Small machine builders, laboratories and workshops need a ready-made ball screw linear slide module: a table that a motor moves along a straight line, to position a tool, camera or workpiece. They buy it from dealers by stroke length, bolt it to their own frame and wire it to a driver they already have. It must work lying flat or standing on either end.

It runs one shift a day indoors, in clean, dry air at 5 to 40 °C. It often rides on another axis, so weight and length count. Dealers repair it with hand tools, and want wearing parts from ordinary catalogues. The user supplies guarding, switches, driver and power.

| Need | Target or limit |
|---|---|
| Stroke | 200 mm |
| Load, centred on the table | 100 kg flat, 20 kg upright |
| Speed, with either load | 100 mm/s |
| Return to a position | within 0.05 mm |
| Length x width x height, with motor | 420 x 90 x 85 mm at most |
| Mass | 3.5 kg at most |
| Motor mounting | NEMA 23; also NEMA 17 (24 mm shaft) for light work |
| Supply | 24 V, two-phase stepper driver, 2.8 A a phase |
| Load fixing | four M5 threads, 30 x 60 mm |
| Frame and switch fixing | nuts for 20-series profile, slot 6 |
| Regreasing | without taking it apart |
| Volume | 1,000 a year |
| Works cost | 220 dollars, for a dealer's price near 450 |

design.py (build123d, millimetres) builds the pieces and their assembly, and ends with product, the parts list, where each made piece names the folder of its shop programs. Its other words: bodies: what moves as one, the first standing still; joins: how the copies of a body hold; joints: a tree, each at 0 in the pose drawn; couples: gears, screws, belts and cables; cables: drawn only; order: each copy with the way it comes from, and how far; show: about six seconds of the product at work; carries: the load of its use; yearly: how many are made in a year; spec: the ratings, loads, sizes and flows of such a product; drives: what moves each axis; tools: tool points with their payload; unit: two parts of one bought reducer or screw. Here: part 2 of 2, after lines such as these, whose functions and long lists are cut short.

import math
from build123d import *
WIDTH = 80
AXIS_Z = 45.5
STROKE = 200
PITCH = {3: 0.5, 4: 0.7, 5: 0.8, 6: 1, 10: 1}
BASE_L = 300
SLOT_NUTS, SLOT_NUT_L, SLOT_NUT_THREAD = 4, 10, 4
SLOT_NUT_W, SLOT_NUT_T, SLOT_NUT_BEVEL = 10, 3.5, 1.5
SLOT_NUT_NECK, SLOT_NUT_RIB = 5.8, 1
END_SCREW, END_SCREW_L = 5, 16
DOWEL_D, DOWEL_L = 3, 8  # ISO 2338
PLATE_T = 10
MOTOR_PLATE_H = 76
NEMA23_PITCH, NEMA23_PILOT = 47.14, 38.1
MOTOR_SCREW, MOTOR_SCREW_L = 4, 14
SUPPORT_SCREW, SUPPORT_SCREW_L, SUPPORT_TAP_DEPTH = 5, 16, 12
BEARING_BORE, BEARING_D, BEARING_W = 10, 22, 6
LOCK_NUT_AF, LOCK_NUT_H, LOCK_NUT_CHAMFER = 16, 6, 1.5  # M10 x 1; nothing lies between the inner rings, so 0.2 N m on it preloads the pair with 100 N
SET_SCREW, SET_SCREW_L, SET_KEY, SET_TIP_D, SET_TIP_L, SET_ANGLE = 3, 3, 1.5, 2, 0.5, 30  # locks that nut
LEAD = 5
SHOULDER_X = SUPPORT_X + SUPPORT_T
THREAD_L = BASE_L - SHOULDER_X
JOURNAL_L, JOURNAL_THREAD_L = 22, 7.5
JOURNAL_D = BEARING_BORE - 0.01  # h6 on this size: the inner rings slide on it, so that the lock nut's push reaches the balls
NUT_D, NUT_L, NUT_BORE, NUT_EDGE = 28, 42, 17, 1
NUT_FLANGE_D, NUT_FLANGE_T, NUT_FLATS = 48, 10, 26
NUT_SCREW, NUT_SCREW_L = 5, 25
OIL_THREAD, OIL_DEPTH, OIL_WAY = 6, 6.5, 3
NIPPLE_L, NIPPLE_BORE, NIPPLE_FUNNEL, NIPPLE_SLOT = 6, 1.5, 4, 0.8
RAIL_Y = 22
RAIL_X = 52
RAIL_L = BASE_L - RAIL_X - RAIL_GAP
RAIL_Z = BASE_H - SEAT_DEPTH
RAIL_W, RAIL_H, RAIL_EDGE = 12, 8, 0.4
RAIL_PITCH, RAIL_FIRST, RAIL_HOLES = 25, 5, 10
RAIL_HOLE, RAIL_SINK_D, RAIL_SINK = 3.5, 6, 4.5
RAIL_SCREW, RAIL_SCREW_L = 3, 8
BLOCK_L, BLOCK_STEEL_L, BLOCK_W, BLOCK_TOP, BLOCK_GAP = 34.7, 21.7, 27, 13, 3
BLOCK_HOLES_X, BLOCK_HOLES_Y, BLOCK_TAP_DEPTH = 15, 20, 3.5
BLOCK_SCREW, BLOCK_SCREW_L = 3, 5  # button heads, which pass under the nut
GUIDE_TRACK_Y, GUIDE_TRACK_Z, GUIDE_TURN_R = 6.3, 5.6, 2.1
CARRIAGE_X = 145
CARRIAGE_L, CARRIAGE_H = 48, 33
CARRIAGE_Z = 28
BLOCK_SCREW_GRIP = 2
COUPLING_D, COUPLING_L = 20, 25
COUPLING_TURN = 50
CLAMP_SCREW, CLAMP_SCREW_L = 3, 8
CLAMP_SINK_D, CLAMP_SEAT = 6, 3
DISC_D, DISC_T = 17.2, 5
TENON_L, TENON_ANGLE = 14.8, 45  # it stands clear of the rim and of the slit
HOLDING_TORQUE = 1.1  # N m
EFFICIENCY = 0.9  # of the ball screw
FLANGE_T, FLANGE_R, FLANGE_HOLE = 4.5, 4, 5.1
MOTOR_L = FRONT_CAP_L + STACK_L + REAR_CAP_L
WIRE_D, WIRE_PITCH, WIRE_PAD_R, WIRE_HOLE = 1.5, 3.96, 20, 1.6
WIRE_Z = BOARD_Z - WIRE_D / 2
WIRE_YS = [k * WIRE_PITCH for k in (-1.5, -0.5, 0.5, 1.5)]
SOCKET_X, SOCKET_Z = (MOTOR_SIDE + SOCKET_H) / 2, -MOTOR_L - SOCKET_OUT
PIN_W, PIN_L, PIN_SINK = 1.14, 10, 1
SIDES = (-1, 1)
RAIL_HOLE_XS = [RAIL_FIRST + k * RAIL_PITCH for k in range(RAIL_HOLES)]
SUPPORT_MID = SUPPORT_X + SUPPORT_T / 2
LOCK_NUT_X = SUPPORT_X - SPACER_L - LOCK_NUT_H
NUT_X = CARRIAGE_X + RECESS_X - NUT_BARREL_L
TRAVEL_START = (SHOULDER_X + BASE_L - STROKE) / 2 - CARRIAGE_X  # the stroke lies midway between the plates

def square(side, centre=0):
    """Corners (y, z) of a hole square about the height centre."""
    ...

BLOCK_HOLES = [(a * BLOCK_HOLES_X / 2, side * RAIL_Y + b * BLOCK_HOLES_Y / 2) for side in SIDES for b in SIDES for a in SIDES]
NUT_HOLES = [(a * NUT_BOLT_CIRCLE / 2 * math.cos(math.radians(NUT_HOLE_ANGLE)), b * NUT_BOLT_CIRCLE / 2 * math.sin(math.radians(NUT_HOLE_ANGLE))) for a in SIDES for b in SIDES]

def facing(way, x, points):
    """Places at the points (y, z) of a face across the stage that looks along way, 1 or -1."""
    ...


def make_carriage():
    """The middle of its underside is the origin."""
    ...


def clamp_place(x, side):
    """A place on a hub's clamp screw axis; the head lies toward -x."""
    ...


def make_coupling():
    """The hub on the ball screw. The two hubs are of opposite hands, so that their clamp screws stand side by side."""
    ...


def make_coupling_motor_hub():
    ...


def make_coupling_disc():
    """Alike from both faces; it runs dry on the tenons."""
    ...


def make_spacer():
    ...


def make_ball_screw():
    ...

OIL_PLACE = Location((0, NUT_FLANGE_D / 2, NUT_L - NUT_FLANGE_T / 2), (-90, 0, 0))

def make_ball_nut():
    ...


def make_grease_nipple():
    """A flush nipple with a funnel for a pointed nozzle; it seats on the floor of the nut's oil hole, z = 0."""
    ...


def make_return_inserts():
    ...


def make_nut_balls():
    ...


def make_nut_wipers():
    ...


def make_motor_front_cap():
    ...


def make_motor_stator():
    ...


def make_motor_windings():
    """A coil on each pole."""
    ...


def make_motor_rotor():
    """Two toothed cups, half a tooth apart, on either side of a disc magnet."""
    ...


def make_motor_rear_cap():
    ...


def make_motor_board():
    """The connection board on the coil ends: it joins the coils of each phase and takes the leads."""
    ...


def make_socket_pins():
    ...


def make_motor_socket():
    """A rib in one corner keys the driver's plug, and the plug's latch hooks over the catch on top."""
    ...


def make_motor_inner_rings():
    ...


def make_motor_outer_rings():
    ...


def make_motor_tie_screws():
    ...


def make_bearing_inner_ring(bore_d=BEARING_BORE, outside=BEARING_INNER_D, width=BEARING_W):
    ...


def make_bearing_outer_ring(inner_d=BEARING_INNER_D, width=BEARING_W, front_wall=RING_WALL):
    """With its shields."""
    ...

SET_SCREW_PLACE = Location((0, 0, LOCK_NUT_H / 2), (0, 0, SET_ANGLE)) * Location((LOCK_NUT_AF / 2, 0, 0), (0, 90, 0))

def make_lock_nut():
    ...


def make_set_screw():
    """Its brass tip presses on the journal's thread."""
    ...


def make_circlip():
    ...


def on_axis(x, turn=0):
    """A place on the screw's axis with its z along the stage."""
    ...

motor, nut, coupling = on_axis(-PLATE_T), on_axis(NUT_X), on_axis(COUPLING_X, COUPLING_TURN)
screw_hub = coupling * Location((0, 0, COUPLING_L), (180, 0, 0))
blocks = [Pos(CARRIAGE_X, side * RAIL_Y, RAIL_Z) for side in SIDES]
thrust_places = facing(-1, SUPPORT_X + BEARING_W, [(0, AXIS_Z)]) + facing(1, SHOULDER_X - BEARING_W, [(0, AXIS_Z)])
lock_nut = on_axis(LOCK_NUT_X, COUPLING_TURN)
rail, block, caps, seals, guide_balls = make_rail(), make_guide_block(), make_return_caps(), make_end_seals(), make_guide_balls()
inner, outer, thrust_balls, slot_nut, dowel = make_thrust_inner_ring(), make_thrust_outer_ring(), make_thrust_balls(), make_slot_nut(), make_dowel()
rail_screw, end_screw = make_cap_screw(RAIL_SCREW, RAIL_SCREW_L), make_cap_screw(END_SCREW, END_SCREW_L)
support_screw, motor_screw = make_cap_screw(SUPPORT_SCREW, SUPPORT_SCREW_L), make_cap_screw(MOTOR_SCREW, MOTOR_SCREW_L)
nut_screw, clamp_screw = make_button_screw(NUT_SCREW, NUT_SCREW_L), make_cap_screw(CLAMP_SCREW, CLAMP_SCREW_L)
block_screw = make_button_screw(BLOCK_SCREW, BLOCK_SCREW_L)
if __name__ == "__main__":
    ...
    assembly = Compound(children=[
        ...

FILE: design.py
        *[Pos(RAIL_X + x, side * RAIL_Y, RAIL_Z + RAIL_H - RAIL_SINK) * rail_screw for side in SIDES for x in RAIL_HOLE_XS],  # Rail screw
        *[place * block for place in blocks],  # Guide block
        *[place * caps for place in blocks],  # Return caps
        *[place * seals for place in blocks],  # End seals
        *[place * guide_balls for place in blocks],  # Guide balls
        Pos(CARRIAGE_X, 0, CARRIAGE_Z) * make_carriage(),  # Carriage-1
        *[Pos(CARRIAGE_X + x, y, RAIL_Z + BLOCK_TOP + BLOCK_SCREW_GRIP) * block_screw for x, y in BLOCK_HOLES],  # Block screw
        on_axis(SHOULDER_X) * make_ball_screw(),  # Ball screw-1
        nut * make_ball_nut(),  # Ball nut-1
        nut * make_nut_balls(),  # Nut balls-1
        nut * make_return_inserts(),  # Return inserts-1
        nut * make_nut_wipers(),  # Nut wipers-1
        nut * OIL_PLACE * Pos(0, 0, -OIL_DEPTH) * make_grease_nipple(),  # Grease nipple-1
        *[place * nut_screw for place in facing(1, NUT_X + NUT_L, [(y, AXIS_Z + z) for y, z in NUT_HOLES])],  # Nut screw
        *[place * inner for place in thrust_places],  # Thrust inner ring
        *[place * outer for place in thrust_places],  # Thrust outer ring
        *[place * thrust_balls for place in thrust_places],  # Thrust balls
        on_axis(BASE_L) * make_bearing_inner_ring(),  # Bearing inner ring-1
        on_axis(BASE_L) * make_bearing_outer_ring(),  # Bearing outer ring-1
        on_axis(LOCK_NUT_X + LOCK_NUT_H) * make_spacer(),  # Spacer-1
        lock_nut * make_lock_nut(),  # Lock nut-1
        lock_nut * SET_SCREW_PLACE * make_set_screw(),  # Set screw-1
        on_axis(BASE_L + BEARING_W) * make_circlip(),  # Circlip-1
        screw_hub * make_coupling(),  # Coupling-1
        coupling * Location((0, 0, (COUPLING_L - DISC_T) / 2), (0, 0, TENON_ANGLE)) * make_coupling_disc(),  # Coupling disc-1
        coupling * make_coupling_motor_hub(),  # Coupling motor hub-1
        *[hub * clamp_place(-CLAMP_SEAT, side) * clamp_screw for hub, side in ((coupling, 1), (screw_hub, -1))],  # Clamp screw
        motor * make_motor_front_cap(),  # Motor front cap-1
        motor * make_motor_stator(),  # Motor stator-1
        motor * make_motor_windings(),  # Motor windings-1
        on_axis(-PLATE_T, COUPLING_TURN) * make_motor_rotor(),  # Motor rotor-1
        motor * make_motor_inner_rings(),  # Motor inner rings-1
        motor * make_motor_outer_rings(),  # Motor outer rings-1
        motor * make_motor_board(),  # Motor board-1
        motor * make_motor_rear_cap(),  # Motor rear cap-1
        motor * make_motor_socket(),  # Motor socket-1
        motor * make_socket_pins(),  # Socket pins-1
        motor * make_motor_tie_screws(),  # Motor tie screws-1
        *[place * motor_screw for place in facing(-1, -PLATE_T - FLANGE_T, square(NEMA23_PITCH, AXIS_Z))],  # Motor screw
    ])


def copies(name, last, first=1):
    return [f"{name}-{k}" for k in range(first, last + 1)]


def bought(name, material, finish, grams, **more):
    return {"bought": name, "material": material, "finish": finish, "grams": grams, **more}


def thread(male, d, start, end):
    return {"male": male, "d": d, "pitch": PITCH[d], "from": list(start), "to": list(end)}


def cap_screws(d, length):
    return {"bought": f"ISO4762 M{d}x{length}", "finish": "blackened steel"}


def button_screws(d, length):
    return {"bought": f"ISO7380 M{d}x{length}", "finish": "blackened steel"}


def lead(y, colour):
    """One motor lead: from its pad on the connection board down to its pin in the socket."""
    return {"d": WIRE_D, "finish": f"{colour} plastic", "through": [["frame", [WIRE_Z - PLATE_T, y, AXIS_Z - r], [0, 0, -1]] for r in (WIRE_PAD_R, SOCKET_X - PIN_W / 2)]}


BALL_SCREW = f"ball screw 16 x 5, C7, thread {THREAD_L} long, machined ends, fixed journal {JOURNAL_D:g} h6, with flanged nut SFU1605-3, flats ground to {NUT_FLATS}, 7.6 kN"
GUIDE = f"profile rail and carriage miniature 12, standard, {RAIL_L} long, 2.84 kN"
MOTOR = f"NEMA stepper motor 23, 56 x {MOTOR_L:g}, D shaft 8, {HOLDING_TORQUE} N m, 2.8 A, with power socket JST VH 4-way, 10 A"
THRUST_BEARING = "angular contact ball bearing 7900 AC, sealed, 10 x 22 x 6, 25 degrees, 2.9 kN"
BLACK = {"material": "aluminium 6061-T6", "finish": "#1e1f23 anodised aluminium"}
BLUE = {"material": "aluminium 6061-T6", "finish": "#0f8fb8 anodised aluminium"}
GUIDE_PARTS = [[f"{name}-{k}" for name in ("Guide block", "Return caps", "End seals", "Guide balls")] for k in (1, 2)]
THRUST_PARTS = [[f"{name}-{k}" for name in ("Thrust outer ring", "Thrust balls", "Thrust inner ring")] for k in (1, 2)]
NUT_PARTS = ["Ball nut-1", "Nut balls-1", "Return inserts-1", "Nut wipers-1"]
ROTOR_PARTS = ["Motor rotor-1", "Motor inner rings-1"]
STATOR_PARTS = ["Motor front cap-1", "Motor stator-1", "Motor windings-1", "Motor outer rings-1", "Motor board-1", "Motor rear cap-1", "Motor socket-1", "Socket pins-1", "Motor tie screws-1"]
FROM_ABOVE, FROM_BELOW, FROM_MOTOR_END, FROM_FAR_END, FROM_BEHIND = [0, 0, 1], [0, 0, -1], [-1, 0, 0], [1, 0, 0], [0, 1, 0]
FROM_CLAMP_SIDE = [0, -math.sin(math.radians(COUPLING_TURN)), math.cos(math.radians(COUPLING_TURN))]
FROM_SET_SCREW_SIDE = [0, math.sin(math.radians(COUPLING_TURN + SET_ANGLE)), -math.cos(math.radians(COUPLING_TURN + SET_ANGLE))]
SET_SCREW_THREAD = [tuple((SET_SCREW_PLACE * Pos(0, 0, z)).position) for z in (0, -SET_SCREW_L)]
OIL_HOLE_THREAD = [tuple((OIL_PLACE * Pos(0, 0, z)).position) for z in (0, -OIL_DEPTH)]
STALL_THRUST = HOLDING_TORQUE * 2 * math.pi * EFFICIENCY / (LEAD / 1000)

product = {
    "name": "Ball screw linear slide module",
    "yearly": 1000,
    "pieces": {
        "Base": {"folder": "base", "material": "aluminium 6063-T6", "finish": "aluminium"},
        "Motor plate": {"folder": "motor_plate", **BLACK},
        "Bearing plate": {"folder": "bearing_plate", **BLACK},
        "End plate": {"folder": "end_plate", **BLACK},
        "Carriage": {"folder": "carriage", **BLACK},
        "Coupling": {"folder": "coupling", **BLUE},
        "Coupling motor hub": {"folder": "coupling_motor_hub", **BLUE},
        "Coupling disc": {"folder": "coupling_disc", "material": "acetal (POM)", "finish": "black plastic"},
        "Spacer": {"folder": "spacer", "material": "free-cutting steel 11SMnPb30", "finish": "blackened steel"},
        "Ball screw": bought(BALL_SCREW, "bearing steel", "bright steel", 360, threads=[thread(True, BEARING_BORE, (0, 0, -JOURNAL_L), (0, 0, JOURNAL_THREAD_L - JOURNAL_L))]),
        "Ball nut": bought(BALL_SCREW, "bearing steel", "grey steel", 133, threads=[thread(False, OIL_THREAD, *OIL_HOLE_THREAD)]),
        "Nut balls": bought(BALL_SCREW, "bearing steel", "chrome", 6.3),
        "Return inserts": bought(BALL_SCREW, "PA6-GF30", "orange plastic", 1.8),
        "Nut wipers": bought(BALL_SCREW, "PTFE", "white plastic", 2.2),
        "Grease nipple": bought("grease nipple M6, flush funnel type, slotted", "steel", "zinc steel", 1.1, threads=[thread(True, OIL_THREAD, (0, 0, 0), (0, 0, NIPPLE_L))]),
        "Rail": bought(GUIDE, "bearing steel", "ground steel", 160),
        "Guide block": bought(GUIDE, "bearing steel", "ground steel", 28, threads=[thread(False, BLOCK_SCREW, (a * BLOCK_HOLES_X / 2, b * BLOCK_HOLES_Y / 2, BLOCK_TOP), (a * BLOCK_HOLES_X / 2, b * BLOCK_HOLES_Y / 2, BLOCK_TOP - BLOCK_TAP_DEPTH)) for a in SIDES for b in SIDES]),
        "Return caps": bought(GUIDE, "acetal (POM)", "green plastic", 2.4),
        "End seals": bought(GUIDE, "rubber NBR", "red rubber", 0.8),
        "Guide balls": bought(GUIDE, "bearing steel", "chrome", 2.4),
        "Motor front cap": bought(MOTOR, "die-cast aluminium", "aluminium", 53),
        "Motor stator": bought(MOTOR, "laminated steel", "black paint", 300),
        "Motor windings": bought(MOTOR, "copper", "copper", 72),
        "Motor rotor": bought(MOTOR, "laminated steel", "ground steel", 195),
        "Motor inner rings": bought(MOTOR, "bearing steel", "ground steel", 8),
        "Motor outer rings": bought(MOTOR, "bearing steel", "ground steel", 16),
        "Motor board": bought(MOTOR, "FR4", "green plastic", 3),
        "Motor rear cap": bought(MOTOR, "die-cast aluminium", "aluminium", 40),
        "Motor socket": bought(MOTOR, "PA6", "white plastic", 2),
        "Socket pins": bought(MOTOR, "brass", "bright steel", 0.4),
        "Motor tie screws": bought(MOTOR, "steel", "zinc steel", 11),
        "Thrust inner ring": bought(THRUST_BEARING, "bearing steel", "ground steel", 3),
        "Thrust outer ring": bought(THRUST_BEARING, "bearing steel", "ground steel", 5.9),
        "Thrust balls": bought(THRUST_BEARING, "bearing steel", "chrome", 1.4),
        "Bearing inner ring": {"bought": "BEARING 6900"},
        "Bearing outer ring": {"bought": "BEARING 6900"},
        "Lock nut": bought("bearing lock nut M10 x 1, 16 across flats, 6 high, tapped M3 for a set screw", "steel", "bright steel", 6.5, threads=[thread(False, BEARING_BORE, (0, 0, 0), (0, 0, LOCK_NUT_H)), thread(False, SET_SCREW, *SET_SCREW_THREAD)]),
        "Set screw": bought("set screw with brass tip M3 x 3, socket 1.5", "steel", "blackened steel", 0.1, threads=[thread(True, SET_SCREW, (0, 0, 0), (0, 0, SET_TIP_L - SET_SCREW_L))]),
        "Circlip": bought("shaft circlip DIN 471 10 x 1", "spring steel", "blackened steel", 0.4, flexible=True),
        "Dowel": {"bought": f"ISO2338 {DOWEL_D}x{DOWEL_L}"},
        "Slot nut": bought("sliding T-slot nut for profile 20, slot 6, M4, steel", "mild steel", "zinc steel", 2.6, threads=[thread(False, SLOT_NUT_THREAD, (0, 0, SLOT_NUT_RIB), (0, 0, -SLOT_NUT_T))]),
        "End screw": cap_screws(END_SCREW, END_SCREW_L),
        "Bearing plate screw": cap_screws(SUPPORT_SCREW, SUPPORT_SCREW_L),
        "Rail screw": cap_screws(RAIL_SCREW, RAIL_SCREW_L),
        "Nut screw": button_screws(NUT_SCREW, NUT_SCREW_L),
        "Clamp screw": cap_screws(CLAMP_SCREW, CLAMP_SCREW_L),
        "Motor screw": cap_screws(MOTOR_SCREW, MOTOR_SCREW_L),
        "Block screw": button_screws(BLOCK_SCREW, BLOCK_SCREW_L),
    },
    "bodies": {
        "frame": ["Base-1"],
        "carriage": ["Carriage-1", *GUIDE_PARTS[0], *GUIDE_PARTS[1], *NUT_PARTS, "Grease nipple-1", *copies("Block screw", 8), *copies("Nut screw", 4)],
        "spindle": ["Ball screw-1", *copies("Thrust inner ring", 2), "Bearing inner ring-1", "Spacer-1", "Lock nut-1", "Set screw-1", "Circlip-1", "Coupling-1", "Coupling disc-1", "Coupling motor hub-1", *copies("Clamp screw", 2), *ROTOR_PARTS],
    },
    "joins": [
        *[[dowel, "Base-1", "press"] for dowel in copies("Dowel", 6)],
        *[[ring, "Bearing plate-1", "press"] for ring in copies("Thrust outer ring", 2)],
        *[[nut, "Base-1", "rests"] for nut in copies("Slot nut", SLOT_NUTS)],
        ["Circlip-1", "Ball screw-1", "snap"],
        ["Coupling-1", "Ball screw-1", "clamp"],
        ["Coupling motor hub-1", "Motor rotor-1", "clamp"],
    ],
    # The travel is the controller's range; the bearing plate and the end plate are the hard stops just beyond it.
    "joints": [
        {"name": "travel", "type": "slide", "on": "frame", "moves": "carriage", "at": [CARRIAGE_X, 0, RAIL_Z + GUIDE_TRACK_Z], "axis": [1, 0, 0], "range": [TRAVEL_START, TRAVEL_START + STROKE]},
        {"name": "screw", "type": "hinge", "on": "frame", "moves": "spindle", "at": [SUPPORT_MID, 0, AXIS_Z], "axis": [1, 0, 0]},
    ],
    "couples": [{"follows": "screw", "drive": "travel", "ratio": -360 / LEAD, "between": ["Ball screw-1", "Ball nut-1"], "unit": True}],
    # A stepper keeps its steps with a third of its holding torque at 1200 rpm, and with half of it below 600 rpm.
    "drives": [{"joint": "travel", "by": ["Motor stator-1", "Motor rotor-1"], "rated": round(STALL_THRUST / 3), "peak": round(STALL_THRUST / 2), "speed": 100, "brake": False}],
    # The ratings hold for a centred load: the two guide blocks bear 27 N m of pitch at rest, and a third of that in use.
    "tools": [{"on": "Carriage-1", "at": [CARRIAGE_X, 0, CARRIAGE_Z + CARRIAGE_H], "payload_kg": 100}],
    "carries": [{"on": ["Carriage-1"], "newtons": 981}],
    # Supply: one rail, 24 V 4 A, from the user's cabinet, which also holds the chopper driver (2.8 A a phase) and the stop button that cuts it.
    # Motor phase A: black and green leads; phase B: red and blue; 0.5 mm2 each, from the motor's connection board to its socket,
    # which takes the latching plug (JST VHR-4N) of the driver's cable.
    # The stage has no brake, encoder, sensor, fan or cover: an upright load runs back without power, and the user guards the carriage's path.
    "cables": [lead(y, colour) for y, colour in zip(WIRE_YS, ("black", "green", "red", "blue"))],
    "order": [
        {"put": ["Base-1"]},
        {"put": copies("Dowel", 2), "from": FROM_MOTOR_END, "travel": 15},
        {"put": copies("Dowel", 4, 3), "from": FROM_ABOVE, "travel": 15},
        {"put": copies("Dowel", 6, 5), "from": FROM_FAR_END, "travel": 15},
        *[{"put": [nut], "from": FROM_FAR_END, "travel": 50} for nut in copies("Slot nut", SLOT_NUTS)],
        {"put": copies("Rail", 2), "from": FROM_ABOVE, "travel": 20},
        {"put": copies("Rail screw", 2 * RAIL_HOLES), "from": FROM_ABOVE, "travel": 20},
        {"put": GUIDE_PARTS[0], "from": FROM_FAR_END, "travel": 185},
        {"put": GUIDE_PARTS[1], "from": FROM_FAR_END, "travel": 185},
        {"put": ["Carriage-1"], "from": FROM_ABOVE, "travel": 20},
        {"put": copies("Block screw", 8), "from": FROM_ABOVE, "travel": 40},
        {"group": "fixed bearing", "steps": [
            {"put": ["Bearing plate-1"]},
            {"put": THRUST_PARTS[1], "from": FROM_FAR_END, "travel": 15},
            {"put": THRUST_PARTS[0], "from": FROM_MOTOR_END, "travel": 15},
        ]},
        {"put": ["@fixed bearing"], "from": FROM_ABOVE, "travel": 20},
        {"put": copies("Bearing plate screw", 2), "from": FROM_BELOW, "travel": 35},
        {"put": ["Ball screw-1", *NUT_PARTS], "from": FROM_FAR_END, "travel": 300},
        {"put": ["Spacer-1"], "from": FROM_MOTOR_END, "travel": 40},
        {"put": ["Lock nut-1"], "from": FROM_MOTOR_END, "travel": 40},
        {"put": ["Set screw-1"], "from": FROM_SET_SCREW_SIDE, "travel": 15},
        {"put": copies("Nut screw", 4), "from": FROM_FAR_END, "travel": 170},
        {"put": ["Grease nipple-1"], "from": FROM_BEHIND, "travel": 30},
        {"put": ["Bearing outer ring-1", "Bearing inner ring-1"], "from": FROM_FAR_END, "travel": 15},
        {"put": ["Circlip-1"], "from": FROM_FAR_END, "travel": 10},
        {"put": ["End plate-1"], "from": FROM_FAR_END, "travel": 20},
        {"put": copies("End screw", 8, 5), "from": FROM_FAR_END, "travel": 25},
        {"put": ["Coupling-1"], "from": FROM_MOTOR_END, "travel": 35},
        {"put": ["Clamp screw-2"], "from": FROM_CLAMP_SIDE, "travel": 25},
        {"put": ["Coupling disc-1"], "from": FROM_MOTOR_END, "travel": 25},
        {"put": ["Coupling motor hub-1"], "from": FROM_MOTOR_END, "travel": 25},
        {"put": ["Motor plate-1"], "from": FROM_MOTOR_END, "travel": 20},
        {"put": copies("End screw", 4), "from": FROM_MOTOR_END, "travel": 25},
        {"put": STATOR_PARTS + ROTOR_PARTS, "from": FROM_MOTOR_END, "travel": 30},
        {"put": copies("Motor screw", 4), "from": FROM_MOTOR_END, "travel": 65},
        {"put": ["Clamp screw-1"], "from": FROM_CLAMP_SIDE, "travel": 25},
    ],
    "show": [
        {"move": {"travel": TRAVEL_START + STROKE}, "seconds": 2.1},
        {"move": {"travel": TRAVEL_START}, "seconds": 3.2},
        {"move": {"travel": 0}, "seconds": 1.2},
    ],
    "spec": {
        "grams": 2900,
        "size": [None, WIDTH, MOTOR_PLATE_H],
        "volts": 24,
        "mates": [["Motor plate-1", "NEMA 23"]],
        "loads": [{"on": "Carriage-1", "newtons": 196, "way": [side, 0, 0]} for side in SIDES],  # 20 kg with the stage upright, either end up
    },
}
